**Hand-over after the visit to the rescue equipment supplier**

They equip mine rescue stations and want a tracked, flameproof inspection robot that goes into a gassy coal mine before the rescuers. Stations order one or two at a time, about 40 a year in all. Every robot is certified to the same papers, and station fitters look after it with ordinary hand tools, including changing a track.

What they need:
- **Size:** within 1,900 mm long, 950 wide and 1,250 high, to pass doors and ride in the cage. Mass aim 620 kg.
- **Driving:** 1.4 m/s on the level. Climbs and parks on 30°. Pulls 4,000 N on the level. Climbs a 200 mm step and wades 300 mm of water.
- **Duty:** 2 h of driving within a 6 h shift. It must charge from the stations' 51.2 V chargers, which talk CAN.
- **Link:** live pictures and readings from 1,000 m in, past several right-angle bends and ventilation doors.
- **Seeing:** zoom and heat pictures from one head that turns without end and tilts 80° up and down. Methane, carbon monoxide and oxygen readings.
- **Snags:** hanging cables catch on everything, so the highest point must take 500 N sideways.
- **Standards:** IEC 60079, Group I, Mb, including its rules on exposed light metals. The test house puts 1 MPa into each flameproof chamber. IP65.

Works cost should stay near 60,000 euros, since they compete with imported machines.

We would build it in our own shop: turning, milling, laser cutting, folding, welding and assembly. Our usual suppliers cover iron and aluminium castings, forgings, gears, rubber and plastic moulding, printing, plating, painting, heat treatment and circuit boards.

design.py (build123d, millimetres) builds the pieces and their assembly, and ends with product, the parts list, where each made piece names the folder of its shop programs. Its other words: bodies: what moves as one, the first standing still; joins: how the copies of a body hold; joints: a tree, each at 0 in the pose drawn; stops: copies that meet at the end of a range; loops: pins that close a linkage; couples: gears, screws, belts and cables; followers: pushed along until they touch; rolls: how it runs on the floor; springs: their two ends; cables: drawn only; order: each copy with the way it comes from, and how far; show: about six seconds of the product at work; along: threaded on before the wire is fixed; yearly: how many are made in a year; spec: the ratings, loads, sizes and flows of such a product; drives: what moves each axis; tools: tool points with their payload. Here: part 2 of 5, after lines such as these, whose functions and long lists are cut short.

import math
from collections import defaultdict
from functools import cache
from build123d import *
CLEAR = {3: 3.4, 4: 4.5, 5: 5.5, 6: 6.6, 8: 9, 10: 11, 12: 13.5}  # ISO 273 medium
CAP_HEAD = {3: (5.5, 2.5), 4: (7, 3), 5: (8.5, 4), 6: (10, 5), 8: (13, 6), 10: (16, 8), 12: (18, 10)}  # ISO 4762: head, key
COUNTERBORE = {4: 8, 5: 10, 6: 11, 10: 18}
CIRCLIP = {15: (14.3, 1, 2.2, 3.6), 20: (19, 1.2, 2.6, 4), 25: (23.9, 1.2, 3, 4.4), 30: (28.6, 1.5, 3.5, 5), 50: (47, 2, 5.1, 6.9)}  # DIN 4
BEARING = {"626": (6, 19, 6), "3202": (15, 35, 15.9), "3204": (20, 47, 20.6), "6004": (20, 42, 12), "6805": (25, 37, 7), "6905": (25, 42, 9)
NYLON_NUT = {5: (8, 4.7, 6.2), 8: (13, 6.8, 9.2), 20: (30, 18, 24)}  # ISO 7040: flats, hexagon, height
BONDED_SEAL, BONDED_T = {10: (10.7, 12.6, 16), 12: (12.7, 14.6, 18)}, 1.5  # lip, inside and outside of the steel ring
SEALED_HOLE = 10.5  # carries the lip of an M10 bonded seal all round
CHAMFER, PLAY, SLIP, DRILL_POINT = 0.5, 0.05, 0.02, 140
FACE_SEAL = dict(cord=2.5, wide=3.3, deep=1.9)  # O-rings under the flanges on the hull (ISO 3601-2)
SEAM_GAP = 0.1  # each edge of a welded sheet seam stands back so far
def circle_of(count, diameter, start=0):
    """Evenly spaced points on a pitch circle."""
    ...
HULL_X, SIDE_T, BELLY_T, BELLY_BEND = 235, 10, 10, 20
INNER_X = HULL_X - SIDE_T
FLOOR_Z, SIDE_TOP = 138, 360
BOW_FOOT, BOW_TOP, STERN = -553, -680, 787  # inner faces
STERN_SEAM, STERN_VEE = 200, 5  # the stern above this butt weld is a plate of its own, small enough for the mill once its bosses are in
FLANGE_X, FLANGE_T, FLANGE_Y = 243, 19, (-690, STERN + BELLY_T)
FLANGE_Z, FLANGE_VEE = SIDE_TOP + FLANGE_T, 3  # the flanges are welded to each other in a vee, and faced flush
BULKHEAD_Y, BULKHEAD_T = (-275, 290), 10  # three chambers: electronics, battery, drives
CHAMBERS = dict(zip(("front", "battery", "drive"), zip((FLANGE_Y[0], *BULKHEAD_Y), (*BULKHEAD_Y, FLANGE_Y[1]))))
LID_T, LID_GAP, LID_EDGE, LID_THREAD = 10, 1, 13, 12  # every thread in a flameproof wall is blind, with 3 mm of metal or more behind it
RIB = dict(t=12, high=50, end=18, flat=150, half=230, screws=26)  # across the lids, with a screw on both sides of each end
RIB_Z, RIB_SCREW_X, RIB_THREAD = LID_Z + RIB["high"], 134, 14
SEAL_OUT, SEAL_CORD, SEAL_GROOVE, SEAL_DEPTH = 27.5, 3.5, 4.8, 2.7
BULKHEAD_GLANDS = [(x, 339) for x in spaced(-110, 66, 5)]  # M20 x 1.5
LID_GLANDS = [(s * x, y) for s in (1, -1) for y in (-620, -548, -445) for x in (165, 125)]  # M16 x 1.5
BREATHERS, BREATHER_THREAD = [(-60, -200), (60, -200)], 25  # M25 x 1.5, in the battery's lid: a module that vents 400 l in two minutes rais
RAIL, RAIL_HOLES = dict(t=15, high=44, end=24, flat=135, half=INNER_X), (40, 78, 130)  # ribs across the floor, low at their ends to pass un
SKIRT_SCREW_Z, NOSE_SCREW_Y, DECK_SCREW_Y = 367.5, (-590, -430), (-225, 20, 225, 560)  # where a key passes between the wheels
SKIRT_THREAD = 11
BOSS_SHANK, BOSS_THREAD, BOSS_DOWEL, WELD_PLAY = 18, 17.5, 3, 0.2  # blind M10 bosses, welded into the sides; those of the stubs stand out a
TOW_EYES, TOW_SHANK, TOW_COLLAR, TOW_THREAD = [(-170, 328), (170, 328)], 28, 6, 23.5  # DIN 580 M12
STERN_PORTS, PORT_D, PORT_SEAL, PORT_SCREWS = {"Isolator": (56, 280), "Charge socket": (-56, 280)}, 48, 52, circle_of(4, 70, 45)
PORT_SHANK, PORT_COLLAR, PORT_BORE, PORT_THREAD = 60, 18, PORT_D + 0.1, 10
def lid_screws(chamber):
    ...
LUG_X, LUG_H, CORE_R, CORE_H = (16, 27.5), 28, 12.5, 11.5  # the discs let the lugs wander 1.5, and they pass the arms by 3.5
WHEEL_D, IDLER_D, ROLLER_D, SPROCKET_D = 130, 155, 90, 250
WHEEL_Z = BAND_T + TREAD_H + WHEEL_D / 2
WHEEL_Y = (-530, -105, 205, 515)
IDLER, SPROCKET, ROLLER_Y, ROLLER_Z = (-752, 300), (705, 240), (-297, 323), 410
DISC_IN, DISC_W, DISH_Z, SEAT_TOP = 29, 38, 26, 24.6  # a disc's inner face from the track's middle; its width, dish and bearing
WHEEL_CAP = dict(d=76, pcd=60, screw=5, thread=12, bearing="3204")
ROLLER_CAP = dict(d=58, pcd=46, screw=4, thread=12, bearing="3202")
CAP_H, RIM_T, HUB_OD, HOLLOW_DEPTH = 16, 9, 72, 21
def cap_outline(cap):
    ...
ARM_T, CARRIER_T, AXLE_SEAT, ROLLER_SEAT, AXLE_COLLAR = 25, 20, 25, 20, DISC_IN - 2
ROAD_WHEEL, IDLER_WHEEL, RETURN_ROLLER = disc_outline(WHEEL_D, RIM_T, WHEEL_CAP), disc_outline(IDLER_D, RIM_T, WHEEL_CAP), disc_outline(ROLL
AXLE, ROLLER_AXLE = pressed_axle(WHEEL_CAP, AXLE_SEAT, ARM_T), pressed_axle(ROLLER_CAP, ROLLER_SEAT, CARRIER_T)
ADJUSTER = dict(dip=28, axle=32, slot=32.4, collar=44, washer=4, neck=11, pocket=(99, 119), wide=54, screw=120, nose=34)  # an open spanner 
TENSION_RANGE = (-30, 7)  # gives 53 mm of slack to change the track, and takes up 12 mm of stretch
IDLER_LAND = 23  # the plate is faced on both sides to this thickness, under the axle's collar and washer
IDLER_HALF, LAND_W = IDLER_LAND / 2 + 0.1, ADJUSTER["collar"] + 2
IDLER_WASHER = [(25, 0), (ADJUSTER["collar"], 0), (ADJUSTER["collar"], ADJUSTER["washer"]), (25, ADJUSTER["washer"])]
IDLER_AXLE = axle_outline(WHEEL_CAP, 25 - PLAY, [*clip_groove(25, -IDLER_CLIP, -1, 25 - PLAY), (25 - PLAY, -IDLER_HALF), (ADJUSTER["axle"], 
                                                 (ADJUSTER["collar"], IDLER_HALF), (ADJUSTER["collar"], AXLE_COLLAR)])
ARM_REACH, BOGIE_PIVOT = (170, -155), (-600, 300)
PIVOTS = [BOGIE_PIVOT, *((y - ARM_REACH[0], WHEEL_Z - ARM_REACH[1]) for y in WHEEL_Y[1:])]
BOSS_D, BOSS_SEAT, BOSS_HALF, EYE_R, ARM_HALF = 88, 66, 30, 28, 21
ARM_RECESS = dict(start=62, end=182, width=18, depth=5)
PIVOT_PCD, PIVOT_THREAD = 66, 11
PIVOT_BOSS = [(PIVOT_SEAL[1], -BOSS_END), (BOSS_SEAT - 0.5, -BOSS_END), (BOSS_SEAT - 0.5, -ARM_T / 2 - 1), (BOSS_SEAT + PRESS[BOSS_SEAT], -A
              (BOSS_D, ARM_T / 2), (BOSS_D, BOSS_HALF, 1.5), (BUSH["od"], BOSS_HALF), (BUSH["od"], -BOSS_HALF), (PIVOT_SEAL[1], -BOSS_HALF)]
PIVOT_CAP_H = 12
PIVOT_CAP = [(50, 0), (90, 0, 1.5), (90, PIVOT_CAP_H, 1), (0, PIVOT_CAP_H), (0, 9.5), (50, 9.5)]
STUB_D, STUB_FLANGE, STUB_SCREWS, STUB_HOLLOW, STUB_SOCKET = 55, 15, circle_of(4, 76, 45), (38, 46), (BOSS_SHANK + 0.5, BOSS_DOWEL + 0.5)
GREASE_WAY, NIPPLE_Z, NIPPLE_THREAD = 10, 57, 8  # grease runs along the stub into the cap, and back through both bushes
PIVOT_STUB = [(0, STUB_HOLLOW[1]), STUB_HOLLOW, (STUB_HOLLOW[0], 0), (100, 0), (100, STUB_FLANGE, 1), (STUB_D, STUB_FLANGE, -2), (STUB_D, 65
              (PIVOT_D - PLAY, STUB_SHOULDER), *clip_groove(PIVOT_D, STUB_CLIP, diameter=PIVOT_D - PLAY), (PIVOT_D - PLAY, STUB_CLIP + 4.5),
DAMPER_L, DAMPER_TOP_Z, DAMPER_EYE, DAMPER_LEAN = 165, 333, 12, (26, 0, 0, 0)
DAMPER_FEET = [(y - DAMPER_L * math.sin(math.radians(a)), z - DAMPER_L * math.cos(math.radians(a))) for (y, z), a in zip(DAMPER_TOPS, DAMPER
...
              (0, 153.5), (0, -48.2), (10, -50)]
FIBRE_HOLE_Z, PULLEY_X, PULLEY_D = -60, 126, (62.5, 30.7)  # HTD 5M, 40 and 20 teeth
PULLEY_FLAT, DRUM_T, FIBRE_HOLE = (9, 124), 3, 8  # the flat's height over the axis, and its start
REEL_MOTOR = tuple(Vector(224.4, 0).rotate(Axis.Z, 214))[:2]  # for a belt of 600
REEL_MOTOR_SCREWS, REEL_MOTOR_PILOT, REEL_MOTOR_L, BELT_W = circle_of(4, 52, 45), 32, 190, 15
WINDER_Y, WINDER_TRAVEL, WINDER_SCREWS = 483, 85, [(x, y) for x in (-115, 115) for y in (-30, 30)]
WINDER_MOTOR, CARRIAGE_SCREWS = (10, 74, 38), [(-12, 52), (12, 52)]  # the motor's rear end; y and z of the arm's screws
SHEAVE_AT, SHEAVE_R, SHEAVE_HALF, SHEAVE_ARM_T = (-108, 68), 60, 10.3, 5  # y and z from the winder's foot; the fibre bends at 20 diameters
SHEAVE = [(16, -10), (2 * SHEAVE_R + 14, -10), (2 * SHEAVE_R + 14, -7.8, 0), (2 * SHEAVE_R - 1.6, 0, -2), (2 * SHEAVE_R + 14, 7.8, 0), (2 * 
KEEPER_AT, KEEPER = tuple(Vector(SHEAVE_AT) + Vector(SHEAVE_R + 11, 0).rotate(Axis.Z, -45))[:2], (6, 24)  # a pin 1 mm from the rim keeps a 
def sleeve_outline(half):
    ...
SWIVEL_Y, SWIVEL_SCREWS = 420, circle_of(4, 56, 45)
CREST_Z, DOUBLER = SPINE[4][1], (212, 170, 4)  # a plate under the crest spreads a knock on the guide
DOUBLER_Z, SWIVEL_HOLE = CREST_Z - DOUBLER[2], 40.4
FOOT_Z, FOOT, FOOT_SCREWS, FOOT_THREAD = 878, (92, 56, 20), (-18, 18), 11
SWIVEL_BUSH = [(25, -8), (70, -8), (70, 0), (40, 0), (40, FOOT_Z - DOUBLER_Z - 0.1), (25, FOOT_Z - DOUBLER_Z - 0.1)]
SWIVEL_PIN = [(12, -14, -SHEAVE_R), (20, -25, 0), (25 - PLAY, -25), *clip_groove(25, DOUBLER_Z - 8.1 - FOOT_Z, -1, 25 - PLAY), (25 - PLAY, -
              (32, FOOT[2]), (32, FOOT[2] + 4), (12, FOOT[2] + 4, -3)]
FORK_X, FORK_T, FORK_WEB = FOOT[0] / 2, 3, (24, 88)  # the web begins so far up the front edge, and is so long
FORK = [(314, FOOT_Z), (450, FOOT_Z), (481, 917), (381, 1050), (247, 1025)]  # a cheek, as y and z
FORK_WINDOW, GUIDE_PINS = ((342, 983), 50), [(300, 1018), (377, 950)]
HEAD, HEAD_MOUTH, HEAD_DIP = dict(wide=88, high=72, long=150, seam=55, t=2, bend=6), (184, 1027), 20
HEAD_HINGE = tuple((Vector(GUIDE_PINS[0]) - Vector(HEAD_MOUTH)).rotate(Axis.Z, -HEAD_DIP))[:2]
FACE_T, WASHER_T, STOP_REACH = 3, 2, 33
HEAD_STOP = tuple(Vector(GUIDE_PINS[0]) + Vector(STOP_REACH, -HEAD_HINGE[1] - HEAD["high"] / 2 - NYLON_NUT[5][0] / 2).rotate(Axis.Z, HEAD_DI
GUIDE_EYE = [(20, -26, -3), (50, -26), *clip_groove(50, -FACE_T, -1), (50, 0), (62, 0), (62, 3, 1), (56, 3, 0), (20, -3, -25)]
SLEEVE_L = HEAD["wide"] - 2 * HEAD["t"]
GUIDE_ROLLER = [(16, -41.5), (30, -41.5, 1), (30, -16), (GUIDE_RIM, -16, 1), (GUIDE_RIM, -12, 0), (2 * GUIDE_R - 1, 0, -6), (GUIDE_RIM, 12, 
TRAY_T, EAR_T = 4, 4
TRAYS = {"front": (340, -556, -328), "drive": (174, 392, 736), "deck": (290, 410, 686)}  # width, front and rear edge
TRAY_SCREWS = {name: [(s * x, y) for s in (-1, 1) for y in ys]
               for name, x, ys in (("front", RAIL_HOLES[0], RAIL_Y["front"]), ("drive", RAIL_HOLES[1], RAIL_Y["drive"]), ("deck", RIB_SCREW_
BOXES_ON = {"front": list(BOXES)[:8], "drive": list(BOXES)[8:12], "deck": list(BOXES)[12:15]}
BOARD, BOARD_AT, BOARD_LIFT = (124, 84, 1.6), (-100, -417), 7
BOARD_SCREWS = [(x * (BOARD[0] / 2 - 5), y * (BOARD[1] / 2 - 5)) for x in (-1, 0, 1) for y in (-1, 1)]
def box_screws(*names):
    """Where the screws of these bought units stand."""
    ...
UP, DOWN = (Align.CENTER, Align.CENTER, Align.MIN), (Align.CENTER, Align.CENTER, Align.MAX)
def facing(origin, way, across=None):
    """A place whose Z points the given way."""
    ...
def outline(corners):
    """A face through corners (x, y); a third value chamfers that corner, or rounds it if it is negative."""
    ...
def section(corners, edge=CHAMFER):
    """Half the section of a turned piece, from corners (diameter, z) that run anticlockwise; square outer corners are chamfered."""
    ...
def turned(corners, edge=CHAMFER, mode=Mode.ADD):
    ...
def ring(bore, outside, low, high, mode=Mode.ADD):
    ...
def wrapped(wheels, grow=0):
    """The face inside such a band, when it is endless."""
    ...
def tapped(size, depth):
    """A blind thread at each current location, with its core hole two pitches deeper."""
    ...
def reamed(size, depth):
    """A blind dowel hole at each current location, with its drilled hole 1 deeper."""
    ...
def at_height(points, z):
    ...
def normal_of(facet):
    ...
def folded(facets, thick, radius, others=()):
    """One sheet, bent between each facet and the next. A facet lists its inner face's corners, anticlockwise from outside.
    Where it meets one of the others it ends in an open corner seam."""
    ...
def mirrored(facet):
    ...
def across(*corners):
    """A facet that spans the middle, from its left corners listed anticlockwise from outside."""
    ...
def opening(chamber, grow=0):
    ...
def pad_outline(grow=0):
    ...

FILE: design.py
def make_drive_pad():
    with BuildPart() as pad:
        extrude(pad_outline(), DRIVE_PAD["t"])
        Hole(CARTRIDGE_PILOT / 2)
        with Locations(*[(x, y, DRIVE_PAD["t"]) for x, y in DRIVE_SCREWS], *[facing((x, y, 0), (0, 0, -1)) for x, y in GEARBOX_SCREWS]):
            tapped(10, DRIVE_PAD["thread"])
    return pad.part


def make_belly():
    line = [(INNER_X, y, z) for y, z in ((STERN, STERN_SEAM), (STERN, FLOOR_Z), (BOW_FOOT, FLOOR_Z), (BOW_TOP, SIDE_TOP))]
    with BuildPart() as belly:
        folded([across(a, b) for a, b in zip(line, line[1:])], BELLY_T, BELLY_BEND)
    return belly.part


def make_stern_plate():
    """Its outer face lies at z = 0."""
    with BuildPart() as stern:
        with Locations((0, (STERN_SEAM + SIDE_TOP) / 2)):
            Box(2 * INNER_X, SIDE_TOP - STERN_SEAM, BELLY_T, align=UP)
        chamfer(stern.edges().group_by(Axis.Z)[0].sort_by(Axis.Y)[0], STERN_VEE)
        with Locations(*TOW_EYES):
            Hole((TOW_SHANK + WELD_PLAY) / 2)
        with Locations(*STERN_PORTS.values()):
            Hole((PORT_SHANK + WELD_PLAY) / 2)
    return stern.part


def make_bulkhead():
    with BuildPart() as bulkhead:
        with Locations((0, (FLOOR_Z + SIDE_TOP) / 2)):
            Box(2 * INNER_X, SIDE_TOP - FLOOR_Z, BULKHEAD_T, align=UP)
        with Locations(*BULKHEAD_GLANDS):
            Hole(20 / 2)
    return bulkhead.part


def skirt_threads(chamber):
    front, rear = CHAMBERS[chamber]
    return [facing((s * FLANGE_X, y, SKIRT_SCREW_Z - SIDE_TOP), (s, 0, 0)) for s in (1, -1) for y in NOSE_SCREW_Y + DECK_SCREW_Y if front < y < rear]


def top_flange(chamber):
    """One lid's seat. The three meet over the bulkheads, so no seam crosses a flame path."""
    front, rear = CHAMBERS[chamber]
    with BuildPart() as flange:
        with Locations((0, (front + rear) / 2)):
            Box(2 * FLANGE_X, rear - front, FLANGE_T, align=UP)
        chamfer([e for e in flange.edges().group_by(Axis.Z)[-1].filter_by(Axis.X) if round(e.center().Y) in BULKHEAD_Y], FLANGE_VEE)
        extrude(opening(chamber), FLANGE_T, mode=Mode.SUBTRACT)
        with at_height(lid_screws(chamber), FLANGE_T):
            tapped(8, LID_THREAD)
        with Locations(*skirt_threads(chamber)):
            tapped(5, SKIRT_THREAD)
    return flange.part


def make_front_flange():
    return top_flange("front")


def make_battery_flange():
    return top_flange("battery")


def make_drive_flange():
    return top_flange("drive")


def rib_end(rib):
    return [(rib["half"], 0), (rib["half"], rib["end"]), (rib["flat"], rib["high"])]


def rib_plate(rib, screws):
    """Stands on edge, with blind M6 threads in its top."""
    with BuildPart() as plate:
        extrude(outline([*rib_end(rib), *((-x, y) for x, y in reversed(rib_end(rib)))]), rib["t"] / 2, both=True)
        with Locations(*[facing((s * x, rib["high"], 0), (0, 1, 0)) for s in (-1, 1) for x in screws]):
            tapped(6, RIB_THREAD)
    return plate.part


def make_floor_rail():
    return rib_plate(RAIL, RAIL_HOLES)


def make_lid_rib():
    return rib_plate(RIB, [RIB_SCREW_X])


def make_lid_gusset():
    root = PEDESTAL_D / 2
    with BuildPart() as gusset:
        extrude(outline([*rib_end(RIB), (root, RIB["high"]), (root, 0, 8)]), RIB["t"] / 2, both=True)  # its corner clears the pedestal's weld
    return gusset.part


def lid_plate(chamber):
    """A flameproof lid, with its screw holes and the O-ring's groove underneath."""
    (front, rear), x = CHAMBERS[chamber], HULL_X
    extrude(outline([(a, b, -6) for a, b in ((-x, front + LID_GAP), (x, front + LID_GAP), (x, rear - LID_GAP), (-x, rear - LID_GAP))]), LID_T)
    extrude(opening(chamber, SEAL_OUT + SEAL_GROOVE / 2) - opening(chamber, SEAL_OUT - SEAL_GROOVE / 2), SEAL_DEPTH, mode=Mode.SUBTRACT)
    with Locations(*lid_screws(chamber)):
        Hole(CLEAR[8] / 2)


def make_front_lid():
    with BuildPart() as lid:
        lid_plate("front")
        with Locations(*LID_GLANDS):
            Hole(16 / 2)
        with Locations(TURRET_SOCKET):
            Hole(SOCKET_THREAD / 2)
    return lid.part


def make_battery_lid():
    with BuildPart() as lid:
        lid_plate("battery")
        with Locations(*BREATHERS):
            Hole(BREATHER_THREAD / 2)
    return lid.part


def make_drive_lid():
    with BuildPart() as lid:
        lid_plate("drive")
    return lid.part


def tray_threads(name):
    return box_screws(*BOXES_ON[name]) + [(x, WINDER_Y + y) for x, y in WINDER_SCREWS if name == "deck"]


def tray_plate(name):
    wide, front, rear = TRAYS[name]
    extrude(outline([(a, b, -5) for a, b in ((-wide / 2, front), (wide / 2, front), (wide / 2, rear), (-wide / 2, rear))]), TRAY_T)
    with Locations(*TRAY_SCREWS[name]):
        Hole(CLEAR[6] / 2)
    with Locations(*tray_threads(name)):
        Hole(4 / 2)


def make_electronics_tray():
    with BuildPart() as tray:
        tray_plate("front")
        with Locations(BOARD_AT), Locations(*BOARD_SCREWS):
            Hole(3 / 2)
    return tray.part


def make_power_tray():
    with BuildPart() as tray:
        tray_plate("drive")
    return tray.part


def make_deck_tray():
    with BuildPart() as tray:
        tray_plate("deck")
    return tray.part


def make_interface_board():
    with BuildPart() as board:
        Box(*BOARD, align=UP)
        with Locations(*BOARD_SCREWS):
            Hole(3.2 / 2)
    return board.part


# ================================================================ running gear
def wheel_disc(corners, cap, diameter=0):
    with BuildPart() as disc:
        turned(corners)
        if diameter:
            ring(HUB_OD, diameter - 2 * RIM_T, 0, HOLLOW_DEPTH, Mode.SUBTRACT)
        with at_height(circle_of(4, cap["pcd"]), DISH_Z):
            tapped(cap["screw"], cap["thread"])
    return disc.part


def screwed_cap(corners, pcd, screw, high):
    with BuildPart() as cap:
        turned(corners)
        with at_height(circle_of(4, pcd), high):
            CounterBoreHole(CLEAR[screw] / 2, COUNTERBORE[screw] / 2, screw + 0.5)
    return cap.part


def plain_turned(corners, edge=CHAMFER):
    with BuildPart() as piece:
        turned(corners, edge)
    return piece.part


def make_road_wheel():
    return wheel_disc(ROAD_WHEEL, WHEEL_CAP, WHEEL_D)


def make_idler_wheel():
    return wheel_disc(IDLER_WHEEL, WHEEL_CAP, IDLER_D)


def make_return_roller():
    return wheel_disc(RETURN_ROLLER, ROLLER_CAP)


def make_wheel_cap():
    return screwed_cap(cap_outline(WHEEL_CAP), WHEEL_CAP["pcd"], WHEEL_CAP["screw"], CAP_H)


def make_roller_cap():
    return screwed_cap(cap_outline(ROLLER_CAP), ROLLER_CAP["pcd"], ROLLER_CAP["screw"], CAP_H)


def make_pivot_cap():
    return screwed_cap(PIVOT_CAP, PIVOT_PCD, 5, PIVOT_CAP_H)


def make_wheel_axle():
    return plain_turned(AXLE)


def make_idler_axle():
    with BuildPart() as axle:
        turned(IDLER_AXLE)
        Cylinder(10 / 2, ADJUSTER["collar"], rotation=(0, 90, 0), mode=Mode.SUBTRACT)  # M10
    return axle.part


def make_idler_washer():
    return plain_turned(IDLER_WASHER, 0.3)


def make_roller_axle():
    return plain_turned(ROLLER_AXLE)


def make_pivot_boss():
    with BuildPart() as boss:
        turned(PIVOT_BOSS)
        with at_height(circle_of(4, PIVOT_PCD), BOSS_HALF):
            tapped(5, PIVOT_THREAD)
    return boss.part


def face_groove(bore, z=0):
    """In a face that looks down, for an O-ring of this bore."""
    ring(bore, bore + 2 * FACE_SEAL["wide"], z, z + FACE_SEAL["deep"], Mode.SUBTRACT)


NIPPLE_AT = facing((STUB_D / 2, 0, NIPPLE_Z), (1, 0, 0))


def make_pivot_stub():
    with BuildPart() as stub:
        turned(PIVOT_STUB)
        with Locations(*[facing((x, y, 0), (0, 0, -1)) for x, y in STUB_SCREWS]):
            CounterBoreHole(CLEAR[10] / 2, STUB_SOCKET[0] / 2, STUB_SOCKET[1])
        with Locations(NIPPLE_AT):
            Hole(6 / 2, NIPPLE_THREAD)
            Hole(5 / 2, STUB_D / 2)
    return stub.part


def from_pivot(point, station):
    return point[0] - PIVOTS[station][0], point[1] - PIVOTS[station][1]


def fork_saw_centre(station):
    return tuple(Vector(from_pivot(DAMPER_FEET[station], station)) + Vector(0, FORK_LIFT).rotate(Axis.Z, -DAMPER_LEAN[station]))[:2]


def arm_bores(station, axle):
    """The seats of boss and axle, and the fork for the damper's foot."""
    Hole(BOSS_SEAT / 2)
    with Locations(axle):
        Hole(AXLE_SEAT / 2)
    with Locations(from_pivot(DAMPER_FEET[station], station)):
        Hole(PIN_HOLE / 2)
    with Locations(fork_saw_centre(station)):
        Cylinder(FORK_SAW / 2, FORK_W, mode=Mode.SUBTRACT)


def inside_corners(sketch):
    """The vertices at which a sketch's outline has a kink."""
    edges = sketch.edges()
    ways = lambda v: [e.tangent_at(end) for e in edges for end in (0, 1) if (e.position_at(end) - Vector(v)).length < 1e-4]
    return [v for v in sketch.vertices() if len(w := ways(v)) == 2 and w[0].cross(w[1]).length > 0.05]


def arm_recess(grow=0):
    along = Vector(ARM_REACH).normalized()
    return wrapped([(along * ARM_RECESS[end], ARM_RECESS["width"] / 2 + grow) for end in ("start", "end")])


def make_trailing_arm():
    foot, along = Vector(from_pivot(DAMPER_FEET[1], 1)), Vector(ARM_REACH).normalized()
    with BuildPart() as arm:
        with BuildSketch(Plane.XY.offset(-ARM_T / 2)) as plate:
            Circle(BOSS_D / 2)
            with Locations(ARM_REACH):
                Circle(EYE_R)
            add(wrapped([((0, 0), ARM_HALF + 4), (ARM_REACH, ARM_HALF - 2)]))
            add(wrapped([(along * foot.dot(along), LUG_R + 3), (foot, LUG_R)]))
            fillet(inside_corners(plate), 6)
        extrude(amount=ARM_T)
        arm_bores(1, ARM_REACH)
        for z in (-ARM_T / 2, ARM_T / 2 - ARM_RECESS["depth"]):
            extrude(Pos(0, 0, z) * arm_recess(), ARM_RECESS["depth"], dir=(0, 0, 1), mode=Mode.SUBTRACT)
    return arm.part


BOGIE_WHEEL, BOGIE_IDLER = from_pivot((WHEEL_Y[0], WHEEL_Z), 0), from_pivot(IDLER, 0)


def adjuster_window():
    """The axle's slot, the way for the screw, and the pocket for its lock nut and head."""
    a, (front, rear) = ADJUSTER, ADJUSTER["pocket"]
    inset = (a["slot"] - a["axle"]) / 2
    with BuildSketch(mode=Mode.PRIVATE) as window:
        add(wrapped([((s * inset - end, 0), a["slot"] / 2) for end, s in zip(TENSION_RANGE, (-1, 1))]))
        Rectangle(rear, a["neck"], align=(Align.MIN, Align.CENTER))
        with Locations(((front + rear) / 2, 0)):
            RectangleRounded(rear - front, a["wide"], 3)
    return Pos(BOGIE_IDLER) * Rot(0, 0, -a["dip"]) * window.face()


LAND_ENDS = [tuple(Vector(BOGIE_IDLER) - Vector(end, 0).rotate(Axis.Z, -ADJUSTER["dip"]))[:2] for end in TENSION_RANGE]


def make_bogie_plate():
    wheel, idler, foot = Vector(BOGIE_WHEEL), Vector(BOGIE_IDLER), from_pivot(DAMPER_FEET[0], 0)
    nose = (LAND_ENDS[1], ADJUSTER["nose"])
    with BuildPart() as bogie:
        with BuildSketch(Plane.XY.offset(-ARM_T / 2)) as plate:
            add(wrapped([(wheel, EYE_R + 2), nose]))
            add(wrapped([((0, 0), BOSS_D / 2), nose, ((wheel + idler) / 2, EYE_R)]))
            add(wrapped([(wheel * 0.7 + idler * 0.3, LUG_R + 10), (foot, LUG_R)]))
            fillet(inside_corners(plate), 8)
            add(adjuster_window(), mode=Mode.SUBTRACT)
        extrude(amount=ARM_T)
        arm_bores(0, BOGIE_WHEEL)
        for s in (1, -1):
            extrude(Pos(0, 0, s * IDLER_LAND / 2) * wrapped([(end, LAND_W / 2) for end in LAND_ENDS]), ARM_T, dir=(0, 0, s), mode=Mode.SUBTRACT)
    return bogie.part


def make_bracket_plate():
    p = BASE_PLATE
    with BuildPart() as plate:
        with BuildSketch(), Locations(((p["ahead"] - p["back"]) / 2, BAR / 2 - p["high"] / 2)):
            RectangleRounded(p["ahead"] + p["back"], p["high"], 4)
        extrude(amount=p["t"] / 2, both=True)
        Hole(p["drain"] / 2)  # the plating bath runs out of the bar here
        with Locations(*BASE_SCREWS):
            Hole(CLEAR[10] / 2)
    return plate.part


def make_bracket_bar():
    with BuildPart() as bar:
        with BuildSketch():
            RectangleRounded(BAR, BAR, BAR_R)
            RectangleRounded(BAR - 2 * BAR_WALL, BAR - 2 * BAR_WALL, BAR_R - BAR_WALL, mode=Mode.SUBTRACT)
        extrude(amount=BAR_L)
    return bar.part


def make_damper_clevis():
    with BuildPart() as clevis:
        with BuildSketch(Plane.XY.offset(-ARM_T / 2)) as plate:
            Rectangle(BAR, BAR)
            add(wrapped([((0, 0), EAR_R), ((BAR_AHEAD, 0), EAR_R)]))
            fillet(inside_corners(plate), 2)
        extrude(amount=ARM_T)
        with Locations((BAR_AHEAD, 0)):
            Box(2 * EAR_SLOT, BAR, FORK_W, mode=Mode.SUBTRACT)
            Hole(PIN_HOLE / 2)
    return clevis.part


def make_jack_ledge():
    with BuildPart() as ledge:
        Box(*LEDGE, align=UP)
    return ledge.part


def make_roller_block():
    with BuildPart() as block:
        Box(*BLOCK, align=UP)
        with Locations((GUIDE_TONGUE["y"], 0, BLOCK[2])):
            Box(GUIDE_TONGUE["wide"], BLOCK[1], GUIDE_TONGUE["high"], align=UP)
        with at_height(BLOCK_SCREWS, BLOCK[2]):
            CounterBoreHole(CLEAR[10] / 2, COUNTERBORE[10] / 2, BLOCK[2] - BLOCK_GRIP)
        with Locations((0, 0, BLOCK[2])):
            tapped(12, CLAMP_THREAD)
    return block.part


def carrier_slot():
    """Its ends meet the clamp screw at both ends of the travel."""
    inset = (CLAMP_SLOT - 12) / 2
    return wrapped([((0, BLOCK_Z - ROLLER_Z - lift + s * inset), CLAMP_SLOT / 2) for lift, s in zip(ROLLER_LIFT, (-1, 1))])


CARRIER_GROOVE = [(GUIDE_TONGUE["y"], z - ROLLER_Z) for z in (CARRIER_FOOT - 8, BLOCK_Z + BLOCK[1] / 2 - ROLLER_LIFT[0] + 1)]  # open at the foot


def roller_carrier(side):
    half, tip = BLOCK[0] / 2 - 0.3, -BLOCK[0] / 2 - LEDGE[0]
    foot, under, over = (z - ROLLER_Z for z in (CARRIER_FOOT, *CARRIER_EAR))
    with BuildPart() as carrier:
        with BuildSketch(Plane.XY.offset(-CARRIER_T / 2)) as plate:
            add(outline([(-half, foot, -3), (half, foot, -3), (half, under, -10), (0, 0), (-half, over), (tip, over, -3), (tip, under, -3), (-half, under, -2)]))
            add(wrapped([((0, 0), CARRIER_HEAD), ((0, under - 5), half - 2)]))
            add(carrier_slot(), mode=Mode.SUBTRACT)
            Circle(ROLLER_SEAT / 2, mode=Mode.SUBTRACT)
        extrude(amount=CARRIER_T)
        with Locations(facing((JACK_Y, over, 0), (0, 1, 0))):
            Hole(10 / 2, over - under)
        guide = wrapped([(end, (GUIDE_TONGUE["wide"] + GUIDE_TONGUE["play"]) / 2) for end in CARRIER_GROOVE])
        extrude(Pos(0, 0, -side * CARRIER_T / 2) * guide, GUIDE_TONGUE["deep"], dir=(0, 0, side), mode=Mode.SUBTRACT)
    return carrier.part


def make_roller_carrier_left():
    return roller_carrier(1)


def make_roller_carrier_right():
    return roller_carrier(-1)


# ================================================================ track drive
def make_cartridge():
    with BuildPart() as cartridge:
        turned(CARTRIDGE)
        face_groove(CARTRIDGE_SEAL, PAD_OUT)
        with Locations(*DRIVE_SCREWS):
            Hole(SEALED_HOLE / 2)
    return cartridge.part


def key_seat(key):
    """The floor of a keyway, which lies on the shaft's +X side."""
    return facing((key["shaft"] / 2 - key["deep"], 0, key["z"]), (1, 0, 0), (0, 0, 1))


def make_drive_shaft():
    with BuildPart() as shaft:
        turned(DRIVE_SHAFT)
        for key in KEYS.values():
            with BuildSketch(Plane(key_seat(key))):
                SlotOverall(key["l"], key["w"])
            extrude(amount=key["h"], mode=Mode.SUBTRACT)
    return shaft.part


def make_sprocket_hub():
    with BuildPart() as hub:
        turned(SPROCKET_HUB)
        with Locations((HUB_KEYWAY / 2, 0, HUB_Z[0])):
            Box(HUB_KEYWAY, KEYS["Sprocket key"]["w"], HUB_Z[1] - HUB_Z[0], align=UP, mode=Mode.SUBTRACT)
        with Locations(*HUB_SCREWS):
            Hole(8 / 2)
    return hub.part


def make_sprocket():
    with BuildPart() as sprocket:
        with BuildSketch() as plate:
            Circle(TOOTH_R)
            with PolarLocations(SPROCKET_D / 2 - CORE_H + VALLEY_R, TEETH):
                Circle(VALLEY_R, mode=Mode.SUBTRACT)
            fillet(inside_corners(plate), 8)
            with PolarLocations(79, 5, 36):
                RectangleRounded(26, 40, 9, mode=Mode.SUBTRACT)
        extrude(amount=SPROCKET_T)
        Hole(HUB_D / 2)
        with Locations(*HUB_SCREWS):
            Hole(CLEAR[8] / 2)
    return sprocket.part


def make_end_washer():
    return plain_turned(END_WASHER)


# ================================================================ covers
def tail_y(z):
    return TAIL_FOOT + (TAIL_TOP - TAIL_FOOT) * (z - SKIRT[1]) / (EDGE[1] - SKIRT[1])


def on_tail(x):
    out = Vector(0, EDGE[1] - SKIRT[1], TAIL_FOOT - TAIL_TOP).normalized()
    return facing(Vector(x, tail_y(TAIL_FITTING_Z), TAIL_FITTING_Z) + out * SKIN_T, out, (1, 0, 0))


def on_nose(x, z, y=NOSE_Y):
    return facing((x, y - SKIN_T, z), (0, -1, 0), (1, 0, 0))


def on_slope(sheet, facet, z, x=0):
    """A place on the inner face of a facet that spans the middle."""
    corners = [Vector(p) for p in skin()[sheet][facet]]
    out = normal_of(corners)
    return facing((x, corners[0].Y - (z - corners[0].Z) * out.Z / out.Y, z), out, (1, 0, 0))


def on_hatch(name):
    return on_slope("shell spine", 1, FRONT_HATCH_Z) if name == "Front hatch" else on_slope("shell tail", 1, REAR_HATCH_Z)


def on_gas_inlet():
    return on_slope("shell spine", 5, *GAS_INLET) * Pos(0, 0, SKIN_T)


def skirt_screws(side, ys):
    return [facing((side * (FLANGE_X + SKIN_T), y, SKIRT_SCREW_Z), (side, 0, 0)) for y in ys]

@cache
def skin():
    """The facets of every sheet of the nose, the deck and the shell."""
    at = lambda point, y: (point[0], y, point[1])
    strips = lambda points, front, rear: [[at(a, front(a)), at(a, rear(a)), at(b, rear(b)), at(b, front(b))] for a, b in zip(points, points[1:])]
    chin, brow, hood, wide = (NOSE_X, NOSE_Y, SKIRT[1]), (NOSE_X, NOSE_Y, BROW_Z), (*HOOD_FRONT, HOOD[1]), at(HOOD, HOOD_WIDE_Y)
    jaw, temple, seam = (STEP[0], CORNER_Y, SKIRT[1]), at(STEP, CORNER_Y), (TURRET_Y - 0.5, TURRET_Y + 0.5)
    deck = strips([SKIRT, KNEE, EDGE, STEP], lambda p: seam[1], lambda p: tail_y(p[1]))
    deck[2].insert(3, at(STEP, SLOPE_END))
    pod_front = lambda x, z: (x, POD_FOOT_Y + POD_RAKE * (z - HOOD[1] - SKIN_T) + POD_SWEEP * (x - SPINE_X), z)
    pod_x = lambda z: POD_X - POD_LEAN * (z - POD_Z["belt"])
    rear = {level: (pod_x(z), POD_REAR_Y[level], z) for level, z in POD_Z.items() if level != "brow"} | {"toe": at(POD_TOE, POD_REAR_Y["toe"])}
    spine = [(SPINE_X, y, z) for y, z in SPINE]
    foot, root, ridge = pod_front(SPINE_X, HOOD[1] + SKIN_T + SEAM_GAP / 2), pod_front(SPINE_X, POD_Z["brow"]), (SPINE_X, POD_RIDGE_Y, SPINE[-1][1])
    belt, corner, toe = pod_front(POD_X, POD_Z["belt"]), pod_front(pod_x(POD_Z["brow"]), POD_Z["brow"]), pod_front(*POD_TOE)
    eave = (pod_x(POD_Z["eave"]), POD_BROW_Y, POD_Z["eave"])
    ledge = (SPINE_X, rear["eave"][1] + (rear["tail"][1] - rear["eave"][1]) * (ridge[2] - eave[2]) / (POD_Z["tail"] - eave[2]), ridge[2])
    tail = [spine[-1], ledge, rear["eave"], rear["tail"], rear["belt"], rear["toe"]]
    sill = STEP[1] + SKIN_T + 0.35
    heel = (POD_REAR_Y["toe"] - (POD_TOE[1] - sill) * (POD_REAR_Y["belt"] - POD_REAR_Y["toe"]) / (POD_Z["belt"] - POD_TOE[1]), sill)
    left = {
        "nose corner": [[chin, jaw, temple, brow], [brow, temple, hood], [temple, wide, hood]],
        "nose side": strips([SKIRT, KNEE, EDGE, STEP, HOOD], lambda p: HOOD_WIDE_Y if p == HOOD else CORNER_Y, lambda p: seam[0]),
        "lamp plate": [[jaw, *(at(p, CORNER_Y) for p in (SKIRT, KNEE, EDGE, STEP))]],
        "deck side": deck + strips([STEP, HOOD, LIP], lambda p: seam[1], lambda p: SLOPE_END),
        "shell cheek": [[(SPINE_X, seam[1], foot[2]), foot, root, ridge, *reversed(spine), (SPINE_X, seam[1], PLINTH_Z)]],
        "pod front": [[foot, *(pod_front(x, z + SKIN_T + SEAM_GAP / 2) for x, z in ((HOOD[0] + 0.9, HOOD[1]), (STEP[0] + 0.9, STEP[1]), (POD_TOE[0] - 3, STEP[1]))), toe, belt, corner, root], [root, corner, eave], [root, eave, ridge]],
        "pod side": [[ridge, eave, rear["eave"], ledge, spine[-1]], [belt, rear["belt"], rear["tail"], rear["eave"], eave, corner], [toe, rear["toe"], rear["belt"], belt]]}
    sheets = {f"{name} {hand}": [turn(facet) for facet in facets] for name, facets in left.items() for hand, turn in (("left", list), ("right", mirrored))}
    return sheets | {
        "nose": [across(chin, brow), across(brow, hood), across(hood, wide, at(HOOD, seam[0]))],
        "deck tail": [across(*(at(p, tail_y(p[1])) for p in (STEP, EDGE, KNEE, SKIRT)))],
        "shell spine": [across(a, b) for a, b in zip(spine, spine[1:])],
        "shell tail": [across(*tail[:2]), across(*tail[1:4]), across(*tail[3:5]), across(*tail[4:], (POD_TOE[0], *heel))]}


def cover_sheet(name):
    folded(skin()[name], SKIN_T, SKIN_BEND, [facet for other, facets in skin().items() if other != name for facet in facets])


def plain_cover(name, screws=()):
    with BuildPart() as sheet:
        cover_sheet(name)
        if screws:
            with Locations(*screws):
                Hole(CLEAR[5] / 2, SKIN_T)
    return sheet.part


def make_nose():
    with BuildPart() as nose:
        cover_sheet("nose")
        with Locations((0, TURRET_Y, HOOD[1] + SKIN_T)):
            Hole(SPINE_X + SKIN_T + SEAM_GAP, SKIN_T)
        with Locations(on_nose(*NOSE_CAMERA), on_nose(*RANGE_SENSOR)):
            Hole(PANEL_HOLE / 2, SKIN_T)
    return nose.part


def make_nose_corner_left():
    return plain_cover("nose corner left")


def make_nose_corner_right():
    return plain_cover("nose corner right")


def make_nose_side_left():
    return plain_cover("nose side left", skirt_screws(1, NOSE_SCREW_Y))


def make_nose_side_right():
    return plain_cover("nose side right", skirt_screws(-1, NOSE_SCREW_Y))


def make_lamp_plate():
    with BuildPart() as plate:
        cover_sheet("lamp plate left")
        with Locations(on_nose(*NOSE_LAMP, CORNER_Y)):
            Hole(PANEL_HOLE / 2, SKIN_T)
    return plate.part


def make_chin_plate():
    """Keeps hands and stones out from under the covers, and lets water out."""
    edge = [(NOSE_X, NOSE_Y), (STEP[0], CORNER_Y)]
    with BuildPart() as chin:
        with BuildSketch(Plane.XY.offset(SKIRT[1])):
            Polygon(*edge, *((-x, y) for x, y in reversed(edge)), align=None)
            offset(amount=-SEAM_GAP, kind=Kind.INTERSECTION)
            with Locations(*[(x, (NOSE_Y + CORNER_Y) / 2) for x in CHIN_VENTS]):
                SlotOverall(VENTS["length"], VENTS["width"], mode=Mode.SUBTRACT)
        extrude(amount=SKIN_T)
    return chin.part


def make_turret_collar():
    with BuildPart() as collar:
        revolve(section([(2 * SPINE_X, HOOD[1] - 4), (2 * (SPINE_X + SKIN_T), HOOD[1] - 4), (2 * (SPINE_X + SKIN_T), PLINTH_Z + SKIN_T), (2 * SPINE_X, PLINTH_Z + SKIN_T)], 0).rotate(Axis.Z, 270 - COLLAR_ARC / 2), Axis.Z, COLLAR_ARC)
    return collar.part


def make_deck_side_left():
    return plain_cover("deck side left", skirt_screws(1, DECK_SCREW_Y))


def make_deck_side_right():
    return plain_cover("deck side right", skirt_screws(-1, DECK_SCREW_Y))


def make_deck_tail():
    with BuildPart() as tail:
        cover_sheet("deck tail")
        for name, x in TAIL_FITTINGS.items():
            with Locations(on_tail(x)):
                Hole((22.3 if name == "Stop button" else PANEL_HOLE) / 2, SKIN_T)  # IEC 60947-5-1 hole for the stop button
    return tail.part


def make_deck_ledge():
    slope = math.atan2(HOOD[1] - STEP[1], STEP[0] - HOOD[0])
    half = STEP[0] + (SKIN_BEND + SKIN_T) * math.tan(slope / 2) - SEAM_GAP  # out to the inner edges of the deck's sides
    with BuildPart() as ledge:
        with Locations((0, TAIL_TOP - SEAM_GAP, STEP[1])):
            Box(2 * half, TAIL_TOP - POD_REAR_Y["toe"] + 12, SKIN_T, align=(Align.CENTER, Align.MAX, Align.MIN))
    return ledge.part


def make_shell_cheek():
    return plain_cover("shell cheek left")


def hatch_opening(name):
    with BuildSketch(mode=Mode.PRIVATE) as hole:
        RectangleRounded(*HATCHES[name], HATCH_R)
    extrude(on_hatch(name) * hole.face(), SKIN_T, mode=Mode.SUBTRACT)


def hatch_straps(name):
    """Two places on the seam whose Y points into the hatch."""
    wide, high = HATCHES[name]
    turn, reach = (0, high / 2) if name == "Front hatch" else (90, wide / 2)
    return [Rot(0, 0, turn + a) * Pos(0, -reach) for a in (0, 180)]


def hatch_plate(name):
    with BuildPart() as hatch:
        with BuildSketch():
            RectangleRounded(*(size - 2 * HATCH_GAP for size in HATCHES[name]), HATCH_R - HATCH_GAP)
        extrude(amount=SKIN_T)
        with Locations(*hatch_straps(name)), Locations(*STRAP_SCREWS):
            Hole(CLEAR[5] / 2)
    return hatch.part


def make_front_hatch():
    return hatch_plate("Front hatch")


def make_rear_hatch():
    return hatch_plate("Rear hatch")


def make_seam_strap():
    with BuildPart() as strap:
        Box(*STRAP, align=UP)
        with Locations(*STRAP_SCREWS):
            Hole(5 / 2)
    return strap.part


def make_shell_spine():
    with BuildPart() as spine:
        cover_sheet("shell spine")
        with Locations((0, TURRET_Y, PLINTH_Z + SKIN_T)):
            Hole(SPINE_X - 1, SKIN_T)
        hatch_opening("Front hatch")
        with Locations(on_gas_inlet()):
            Hole(PANEL_HOLE / 2, SKIN_T)
        with Locations((0, SWIVEL_Y, CREST_Z + SKIN_T)):
            Hole(SWIVEL_HOLE / 2, SKIN_T)
            with Locations(*SWIVEL_SCREWS):
                Hole(CLEAR[5] / 2, SKIN_T)
    return spine.part


def make_crest_doubler():
    with BuildPart() as doubler:
        Box(*DOUBLER, align=UP)
        Hole(SWIVEL_HOLE / 2)
        with Locations(*SWIVEL_SCREWS):
            Hole(CLEAR[5] / 2)
    return doubler.part


def make_shell_tail():
    with BuildPart() as tail:
        cover_sheet("shell tail")
        hatch_opening("Rear hatch")
    return tail.part


def make_pod_front_left():
    return plain_cover("pod front left")


def make_pod_front_right():
    return plain_cover("pod front right")


def make_pod_side_left():
    return plain_cover("pod side left")


def make_pod_side_right():
    return plain_cover("pod side right")


# ================================================================ turret
def make_pedestal():
    with BuildPart() as pedestal:
        turned(pedestal_outline())
        with at_height(TURRET_SCREWS, BASE_SEAT):
            tapped(6, PEDESTAL_THREAD)
    return pedestal.part


EARTH_SCREWS = [Rot(0, 0, a) * facing((BASE_D / 2, 0, EARTH_Z), (1, 0, 0)) for a in EARTH_ANGLES]


def under_base(points):
    return [facing((x, y, BASE_Z), (0, 0, -1)) for x, y in points]


def make_turret_base():
    with BuildPart() as base:
        turned(TURRET_BASE)
        ring(*BASE_HOLLOW[:2], BASE_Z, BASE_Z + BASE_HOLLOW[2], Mode.SUBTRACT)
        with at_height(TURRET_SCREWS, PLINTH_Z + SKIN_T):
            CounterBoreHole(CLEAR[6] / 2, COUNTERBORE[6] / 2, 5)
        with Locations(*under_base(PAN_BRACKET_SCREWS), *EARTH_SCREWS):
            tapped(4, TURRET_TAPS["base"])
        with Locations(*under_base(POSTS)):
            Hole(POST_PILOT[0] / 2, POST_SOCKET)
            tapped(5, POST_THREAD)
        with Locations(*under_base(PAN_DOWELS)):
            reamed(DOWEL[0], DOWEL_DEPTH)
    return base.part


def make_turntable():
    with BuildPart() as table:
        turned(TURNTABLE)
        with at_height(BRACKET_SCREWS, TABLE_Z):
            tapped(4, TURRET_TAPS["table"])
    return table.part


SPINDLE_THREAD = facing((-HOLLOW_D / 2, 0, BASE_Z - WORM_Z - WORM_HUB_SCREW), (-1, 0, 0))


def make_pan_spindle():
    with BuildPart() as spindle:
        turned(SPINDLE)
        with at_height(BRACKET_SCREWS, SPINDLE_TOP):
            Hole(CLEAR[4] / 2, SPINDLE_TOP - TABLE_Z)
        with Locations(SPINDLE_THREAD):
            Hole(5 / 2, HOLLOW_D / 2)
    return spindle.part


def make_column():
    with BuildPart() as column:
        turned(column_outline())
        with Locations(facing((0, 0, TILT_Z), (1, 0, 0))):
            Hole(NECK_D / 2)
        with at_height(CAP_SCREWS, COLUMN_Z[1]):
            tapped(5, TURRET_TAPS["column"])
    return column.part


def make_column_cap():
    with BuildPart() as cap:
        turned(COLUMN_CAP)
        with at_height(CAP_SCREWS, COLUMN_CAP_T):
            CounterBoreHole(CLEAR[5] / 2, 9 / 2, 5.5, COLUMN_CAP_T)
    return cap.part


def make_tilt_housing():
    return plain_turned(tilt_housing_outline())


def make_tilt_stop():
    return plain_turned(TILT_STOP, 0.3)


def make_trunnion():
    with BuildPart() as trunnion:
        turned(TRUNNION)
        for z, size in ((WORM_HUB_SCREW, 5), (WIRE_HOLE_X, 8)):
            with Locations(facing((0, HOLLOW_D / 2, z), (0, 1, 0))):
                Hole(size / 2, HOLLOW_D / 2)
    return trunnion.part


def on_worm(y):
    """A place on the worm's axis in its bracket, looking from the motor to the bearing."""
    return facing((0, y, WORM_Z), (0, -1, 0), (1, 0, 0))


def make_worm_bracket():
    b = BRACKET
    with BuildPart() as bracket:
        with Locations((0, (b["motor"] - b["bearing"]) / 2)):
            Box(b["wide"], b["motor"] + b["bearing"], b["high"], align=UP)
        with Locations((0, 0, b["foot"])):
            Box(b["wide"], 2 * b["inside"], b["high"], align=UP, mode=Mode.SUBTRACT)
        with Locations(*BRACKET_SCREWS):
            Hole(CLEAR[4] / 2)
        with Locations(*BRACKET_DOWELS):
            Hole(DOWEL_SLIP / 2)
        Hole(b["wires"] / 2)  # wires from the spindle
        with Locations((WORM_CENTRES, 0)):
            Hole(b["scallop"] / 2)  # clears the pan spindle
        with Locations(facing((0, b["motor"], WORM_Z), (0, 1, 0), (1, 0, 0))):
            Hole(b["pilot"] / 2, b["motor"])
            Hole(WORM_SEAT / 2, b["motor"] + b["inside"] + BEARING["626"][2])
            Hole(b["relief"] / 2)
            with Locations(*NEMA_SCREWS):
                Hole(CLEAR[3] / 2, b["motor"])
        with Locations(on_worm(-b["bearing"])), Locations(*NEMA_SCREWS):
            Hole(b["key"] / 2, b["bearing"])  # a key reaches the motor's screws through these
    return bracket.part


def make_slip_ring_holder():
    with BuildPart() as holder:
        turned(SLIP_HOLDER)
        with at_height(POSTS, HOLDER_T):
            CounterBoreHole(CLEAR[5] / 2, POST_PILOT[0] / 2, POST_SOCKET)
        with Locations(*SLIP_SCREWS):
            Hole(3 / 2)
    return holder.part


def make_standoff():
    return plain_turned(STANDOFF, 0.3)


def on_barrel(z, angle=0, radius=BARREL_D / 2):
    """A place on a barrel's skin, so many degrees round from its top."""
    return Rot(0, 0, angle) * facing((0, radius, z), (0, 1, 0), (1, 0, 0))


END_SCREW_Z = (BARREL_Z[0] + END_SCREW, BARREL_Z[1] - END_SCREW)


def barrel_tube(side):
    with BuildPart() as barrel:
        turned(barrel_outline())
        with Locations(*[on_barrel(z, angle) for z in END_SCREW_Z for angle in END_TURNS]):
            Hole(CLEAR[5] / 2, BARREL_D / 4)
        with Locations(on_barrel(0, side * 90)):
            Hole(TRUNNION_D / 2, BARREL_D / 2)
        with Locations(on_barrel(LAMP_STEM_Z, side * LAMP_LEAN)):
            Hole(LAMP_BOSS["d"] / 2, BARREL_D / 4)
    return barrel.part


def make_lamp_boss():
    with BuildPart() as boss:
        turned(LAMP_BLANK)
        Hole(12 / 2, LAMP_BOSS["top"])  # M12 x 1
    return boss.part


def make_barrel_left():
    return barrel_tube(1)


def make_barrel_right():
    return barrel_tube(-1)


END_THREADS = [on_barrel(-END_SCREW, angle, END_COLLAR[0] / 2) for angle in END_TURNS]


def spigot_threads():
    with Locations(*END_THREADS):
        tapped(5, END_THREAD)


def make_window_ring():
    with BuildPart() as window:
        turned(window_ring_outline())
        spigot_threads()
    return window.part


def make_barrel_back():
    with BuildPart() as back:
        turned(BARREL_BACK)
        spigot_threads()
        with Locations(*[facing((x, y, -SPIGOT), (0, 0, -1)) for x, y in SLED_SCREWS]):
            tapped(4, TURRET_TAPS["sled"])
    return back.part


RETAINER_PINS = [facing((x, y, 0), (0, 0, -1)) for x, y in circle_of(2, RETAINER["pins"])]


def make_window_retainer():
    with BuildPart() as retainer:
        turned(WINDOW_RETAINER)
        with Locations(*RETAINER_PINS):
            Hole(RETAINER["pin"] / 2, RETAINER["pin"])
    return retainer.part


def make_window_guard():
    with BuildPart() as guard:
        with BuildSketch():
            Circle(26)
            Circle(14, mode=Mode.SUBTRACT)
            with PolarLocations(20, 6):
                Rectangle(20, GUARD["spoke"], mode=Mode.SUBTRACT)
            Circle(14 - GUARD["spoke"])
        add(Solid.make_cylinder(GUARD["d"] / 2, GUARD["t"]))
        extrude(amount=GUARD["t"], mode=Mode.SUBTRACT)
    return guard.part


def make_camera_sled():
    half, ear, low, t = SLED["wide"] / 2, SLED["ears"] / 2, -SLED["drop"], SLED["t"]
    with BuildPart() as sled:
        folded([across((half, low, SLED["long"]), (half, low, t))[::-1], across((half, low, t), (half, low + 6, t), (ear, -15, t), (ear, -3, t))[::-1]], t, t)
        with Locations(*SLED_SCREWS):
            Hole(CLEAR[4] / 2)
        with at_height(SPLITTER_SCREWS, t):
            Hole(CLEAR[3] / 2, t)
        with Locations(*[facing((0, low, z), (0, 1, 0)) for z in CAMERA_SCREWS]):
            Hole(CLEAR[3] / 2, t)
    return sled.part


def sun_shield(side):
    r, s = BARREL_D / 2, SHIELD
    edge = r * math.cos(math.radians(s["wrap"]))
    sleeve = Face.revolve(Edge.make_line((0, r, s["back"]), (0, r, s["tip"] + 1)).rotate(Axis.Z, -s["wrap"]), 2 * s["wrap"], Axis.Z)
    visor = Plane((0, r, s["tip"]), z_dir=(0, s["tip"] - s["side"], edge - r))
    with BuildPart() as shield:
        face = min(sleeve.split(visor, Keep.ALL), key=lambda part: part.center().Z)
        face -= on_barrel(LAMP_STEM_Z, side * LAMP_LEAN, 0) * Solid.make_cylinder(LAMP_BOSS["d"] / 2 + 3, BARREL_D)
        add(Solid.thicken(face, s["t"] if face.normal_at().Y > 0 else -s["t"]))
        with Locations(*[on_barrel(z, 0, r + s["t"]) for z in END_SCREW_Z]):
            Hole(CLEAR[5] / 2, r / 2)
    return shield.part


def make_sun_shield_left():
    return sun_shield(1)


def make_sun_shield_right():
    return sun_shield(-1)


# ================================================================ fibre reel
def make_reel_flange():
    with BuildPart() as flange:
        Cylinder(REEL_D / 2, REEL_T, align=UP)
        Hole(25.2 / 2)
        with PolarLocations(118, 8):
            Hole(25)
        with PolarLocations(42, 4):
            Hole(12)
    return flange.part


def make_reel_drum():
    with BuildPart() as drum:
        ring(DRUM_D - 2 * DRUM_T, DRUM_D, -REEL_HALF, REEL_HALF)
        with Locations(facing((0, DRUM_D / 2, FIBRE_HOLE_Z), (0, 1, 0))):
            Hole(FIBRE_HOLE / 2, DRUM_D / 2)
    return drum.part


def make_reel_shaft():
    with BuildPart() as shaft:
        turned(REEL_SHAFT)
        with Locations(facing((0, 13, FIBRE_HOLE_Z), (0, 1, 0))):
            Hole(FIBRE_HOLE / 2, 13)
        with Locations((0, *PULLEY_FLAT)):
            Box(20, 5, 30, align=(Align.CENTER, Align.MIN, Align.MIN), mode=Mode.SUBTRACT)  # flat for the pulley's set screw
    return shaft.part


def make_reel_housing():
    with BuildPart() as housing:
        turned(REEL_HOUSING)
        with Locations(*REEL_SCREWS):
            Hole(CLEAR[4] / 2)
        with at_height(JOINT_SCREWS, REEL_HOUSING_L):
            tapped(3, JOINT_THREAD)
    return housing.part


def reel_cheek(side):
    """Stands about the reel's axis, with its foot toward +Z."""
    (front, rear, out), low = CHEEK_FOOT, RIB_Z + CHEEK_T - REEL[1]
    (y, z), motor = REEL_MOTOR, side > 0
    ear = [(y, z + 40), (y - 40, z + 20), (y - 40, z - 14), (y - 26, z - 27), (front, z - 27)] if motor else [(front, low + 16)]
    web = [(side * a, b, CHEEK_T) for a, b in [(front, low), (rear, low), (rear, low + 16), (42, -25), (42, 25), (20, 46), (-20, 46), *ear]]
    foot = [(side * a, low, b) for a, b in ((rear, CHEEK_T), (front, CHEEK_T), (front, out - CHEEK_X), (rear, out - CHEEK_X))]
    with BuildPart() as cheek:
        folded([web[::-side], foot[::-side]], CHEEK_T, CHEEK_BEND)
        Hole(50.3 / 2)
        with Locations((side * CHEEK_WINDOW[0], CHEEK_WINDOW[1])):
            Hole(CHEEK_WINDOW[2] / 2, 2 * CHEEK_T)
        with Locations(*REEL_SCREWS):
            Hole(4 / 2)
        with Locations(*[facing((side * a, low, x - CHEEK_X), (0, 1, 0)) for x, a in CHEEK_SCREWS]):
            Hole(CLEAR[6] / 2, CHEEK_T)
        if motor:
            with Locations(REEL_MOTOR):
                Hole((REEL_MOTOR_PILOT + 0.3) / 2)
                with Locations(*REEL_MOTOR_SCREWS):
                    Hole(CLEAR[5] / 2)
    return cheek.part


def make_reel_cheek_left():
    return reel_cheek(1)


def make_reel_cheek_right():
    return reel_cheek(-1)


def make_sheave_arm():
    """About the winder's foot, as seen from the left."""
    with BuildPart() as arm:
        with BuildSketch() as plate:
            add(wrapped([(SHEAVE_AT, 18), (CARRIAGE_SCREWS[0], 10), (CARRIAGE_SCREWS[1], 10)]))
            add(wrapped([(SHEAVE_AT, 11), (KEEPER_AT, 9)]))
            fillet(inside_corners(plate), 3)
        extrude(amount=SHEAVE_ARM_T)
        for centre, size in ((SHEAVE_AT, 8.4), (KEEPER_AT, KEEPER[0]), *((screw, CLEAR[5]) for screw in CARRIAGE_SCREWS)):
            with Locations(centre):
                Hole(size / 2)
    return arm.part


def make_sheave():
    return plain_turned(SHEAVE)


def make_sheave_sleeve():
    return plain_turned(sleeve_outline(SHEAVE_HALF), 0.3)


# ================================================================ fibre guide
def make_swivel_bush():
    with BuildPart() as bush:
        turned(SWIVEL_BUSH)
        with Locations(*SWIVEL_SCREWS):
            Hole(5 / 2)
    return bush.part


def make_swivel_pin():
    return plain_turned(SWIVEL_PIN)


def foot_screws(out=0):
    return [facing((s * (FOOT[0] / 2 + out), y, FOOT[2] / 2), (s, 0, 0)) for s in (1, -1) for y in FOOT_SCREWS]


def make_guide_foot():
    with BuildPart() as foot:
        Box(*FOOT, align=UP)
        Hole(25 / 2)
        with Locations(*foot_screws()):
            tapped(5, FOOT_THREAD)
    return foot.part


def make_fork_cheek():
    with BuildPart() as cheek:
        extrude(outline(FORK), FORK_T)
        for centre, size in (FORK_WINDOW, *((pin, 8.4) for pin in GUIDE_PINS), *(((SWIVEL_Y + y, FOOT_Z + FOOT[2] / 2), CLEAR[5]) for y in FOOT_SCREWS), (HEAD_STOP, CLEAR[5])):
            with Locations(centre):
                Hole(size / 2)
    return cheek.part


def make_fork_web():
    with BuildPart() as web:
        Box(2 * FORK_X, FORK_WEB[1], FORK_T, align=UP)
    return web.part


def head_hood(front, rear):
    """Runs back along Y from the middle of the head's mouth."""
    x, top, low = SLEEVE_L / 2, HEAD["high"] / 2 - HEAD["t"], -HEAD["high"] / 2
    cheek = [(x, front, low), (x, rear, low), (x, rear, top), (x, front, top)]
    folded([cheek, across(cheek[-1], cheek[-2]), mirrored(cheek)], HEAD["t"], HEAD["bend"])


HEAD_STRAPS = [facing((s * SLEEVE_L / 2, HEAD["seam"], 0), (s, 0, 0), (0, 0, s)) for s in (1, -1)]


def make_guide_head():
    with BuildPart() as head:
        head_hood(HEAD["seam"], HEAD["long"])
    return head.part


def make_guide_nose():
    with BuildPart() as nose:
        head_hood(0, HEAD["seam"] - HATCH_GAP)
        with Locations(*HEAD_STRAPS), Locations(*STRAP_SCREWS):
            Hole(CLEAR[5] / 2, HEAD["t"])
    return nose.part


def make_head_lug():
    """About its pivot hole."""
    top = -HEAD["high"] / 2 - HEAD_HINGE[1]
    with BuildPart() as lug:
        extrude(outline([(-26, top), (-12, -13, -5), (12, -13, -5), (26, top)]), HEAD["t"])
        Hole(8.4 / 2)
    return lug.part


def make_guide_face():
    x, y = HEAD["wide"] / 2, HEAD["high"] / 2
    with BuildPart() as face:
        extrude(outline([(-x, -y, -3), (x, -y, -3), (x, y, -8), (-x, y, -8)]), FACE_T)
        Hole(50.3 / 2)
    return face.part


def make_guide_eye():
    return plain_turned(GUIDE_EYE)


def make_guide_sleeve():
    return plain_turned(sleeve_outline(SLEEVE_L / 2), 0.3)


def make_guide_roller():
    return plain_turned(GUIDE_ROLLER)


# ================================================================ bought parts
def hexagon(flats, low, high, mode=Mode.ADD):
    add(Solid.extrude(Face(Wire.make_polygon([(x, y, low) for x, y in circle_of(6, flats / math.cos(math.pi / 6))])), (0, 0, high - low)), mode=mode)


def make_cap_screw(size, length):
    head, key = CAP_HEAD[size]
    with BuildPart() as screw:
        turned([(0, -length), (size, -length, 0.1 * size), (size, 0), (head, 0, 0), (head, size, 0.08 * size), (0, size)])
        hexagon(key, 0.45 * size, size, Mode.SUBTRACT)
    return screw.part


def make_shoulder_screw():
    p, (head, high) = DAMPER_PIN, DAMPER_PIN["head"]
    with BuildPart() as screw:  # M8
        turned([(0, -ARM_T - p["thread"]), (8, -ARM_T - p["thread"], 0.8), (8, -ARM_T), (p["d"], -ARM_T, 0.2), (p["d"], 0), (head, 0, 0), (head, high, 0.6), (0, high)])
        hexagon(p["key"], high - 4.5, high, Mode.SUBTRACT)
    return screw.part


def make_button_screw(length):
    with BuildPart() as screw:  # M5
        turned([(0, -length), (5, -length), (5, 0), (9.5, 0, 0), (9.5, 0.4, 0), (7.6, 2, -2), (3.8, 2.75, 0), (0, 2.75)])
        hexagon(3, 1, 2.75, Mode.SUBTRACT)
    return screw.part


def make_set_screw(size, length):
    with BuildPart() as screw:
        turned([(0, -length), (size, -length, 0.4), (size, 0, 0), (0, 0)])
        hexagon(size / 2, -2, 0, Mode.SUBTRACT)
    return screw.part


def make_hexagon_screw(length):
    with BuildPart() as screw:  # M10
        turned([(0, -length), (10, -length), (10, 0, 0), (0, 0)])
        hexagon(16, 0, JACK_HEAD)
    return screw.part


def make_nut(size, flats, high):
    with BuildPart() as nut:
        hexagon(flats, 0, high)
        turned([(size, 0, 0), (flats * 1.16, 0, 0.07 * flats), (flats * 1.16, high, 0.07 * flats), (size, high, 0)], mode=Mode.INTERSECT)
    return nut.part


def make_nylon_nut(size):
    flats, low, high = NYLON_NUT[size]
    with BuildPart() as nut:
        hexagon(flats, 0, low)
        Cylinder(0.46 * flats, high, align=UP)
        Hole(size / 2)
    return nut.part


def make_bonded_seal_lip(size):
    (bore, web, _), proud = BONDED_SEAL[size], 0.22
    return plain_turned([(bore, 0.3 * BONDED_T), (bore + 0.5, -proud), (bore + 1, -proud), (web, 0), (web, BONDED_T), (bore + 1, BONDED_T + proud), (bore + 0.5, BONDED_T + proud), (bore, 0.7 * BONDED_T)], 0)


def make_ring(bore, outside, high):
    """Washers, spacers, shaft seals and windows."""
    with BuildPart() as piece:
        ring(bore, outside, 0, high)
    return piece.part


def make_circlip(shaft):
    floor, thick, wide, lug = CIRCLIP[shaft]
    eye, spread = floor / 2 + lug / 2, math.degrees(1.9 * lug / floor)
    with BuildPart() as clip:
        with BuildSketch():
            with Locations((0, 0.2 * wide)):
                Circle(floor / 2 + 0.8 * wide)
            with Locations(*[Vector(0, -eye).rotate(Axis.Z, s * spread) for s in (1, -1)]):
                Circle(0.52 * lug)
                Circle(0.22 * lug, mode=Mode.SUBTRACT)  # for the pliers
            Circle(floor / 2, mode=Mode.SUBTRACT)
            Rectangle(1.2 * lug, shaft, align=(Align.CENTER, Align.MAX), mode=Mode.SUBTRACT)
        extrude(amount=thick)
    return clip.part


def make_bearing_ring(size, outer):
    bore, outside, wide = BEARING[size]
    between = bore + 0.32 * (outside - bore)
    with BuildPart() as piece:
        low, high = (between + 0.1, outside) if outer else (bore, between)
        turned([(low, 0, 0.5 * (not outer)), (high, 0, 0.3 * outer), (high, wide, 0.3 * outer), (low, wide, 0.5 * (not outer))])
    return piece.part

def make_taper_outer_ring():
    slope = math.tan(math.radians(TAPER_ANGLE))
    with BuildPart() as ring:
        Cylinder(TAPER_OD / 2, TAPER_CW, align=(Align.CENTER, Align.CENTER, Align.MIN))
        fillet(ring.edges().filter_by(GeomType.CIRCLE).sort_by(Axis.Z)[0], TAPER_RO)
        Cone(0.04 - TAPER_APEX * slope, 0.04 + (TAPER_CW - TAPER_APEX) * slope, TAPER_CW, align=(Align.CENTER, Align.CENTER, Align.MIN), mode=Mode.SUBTRACT)
    return ring.part
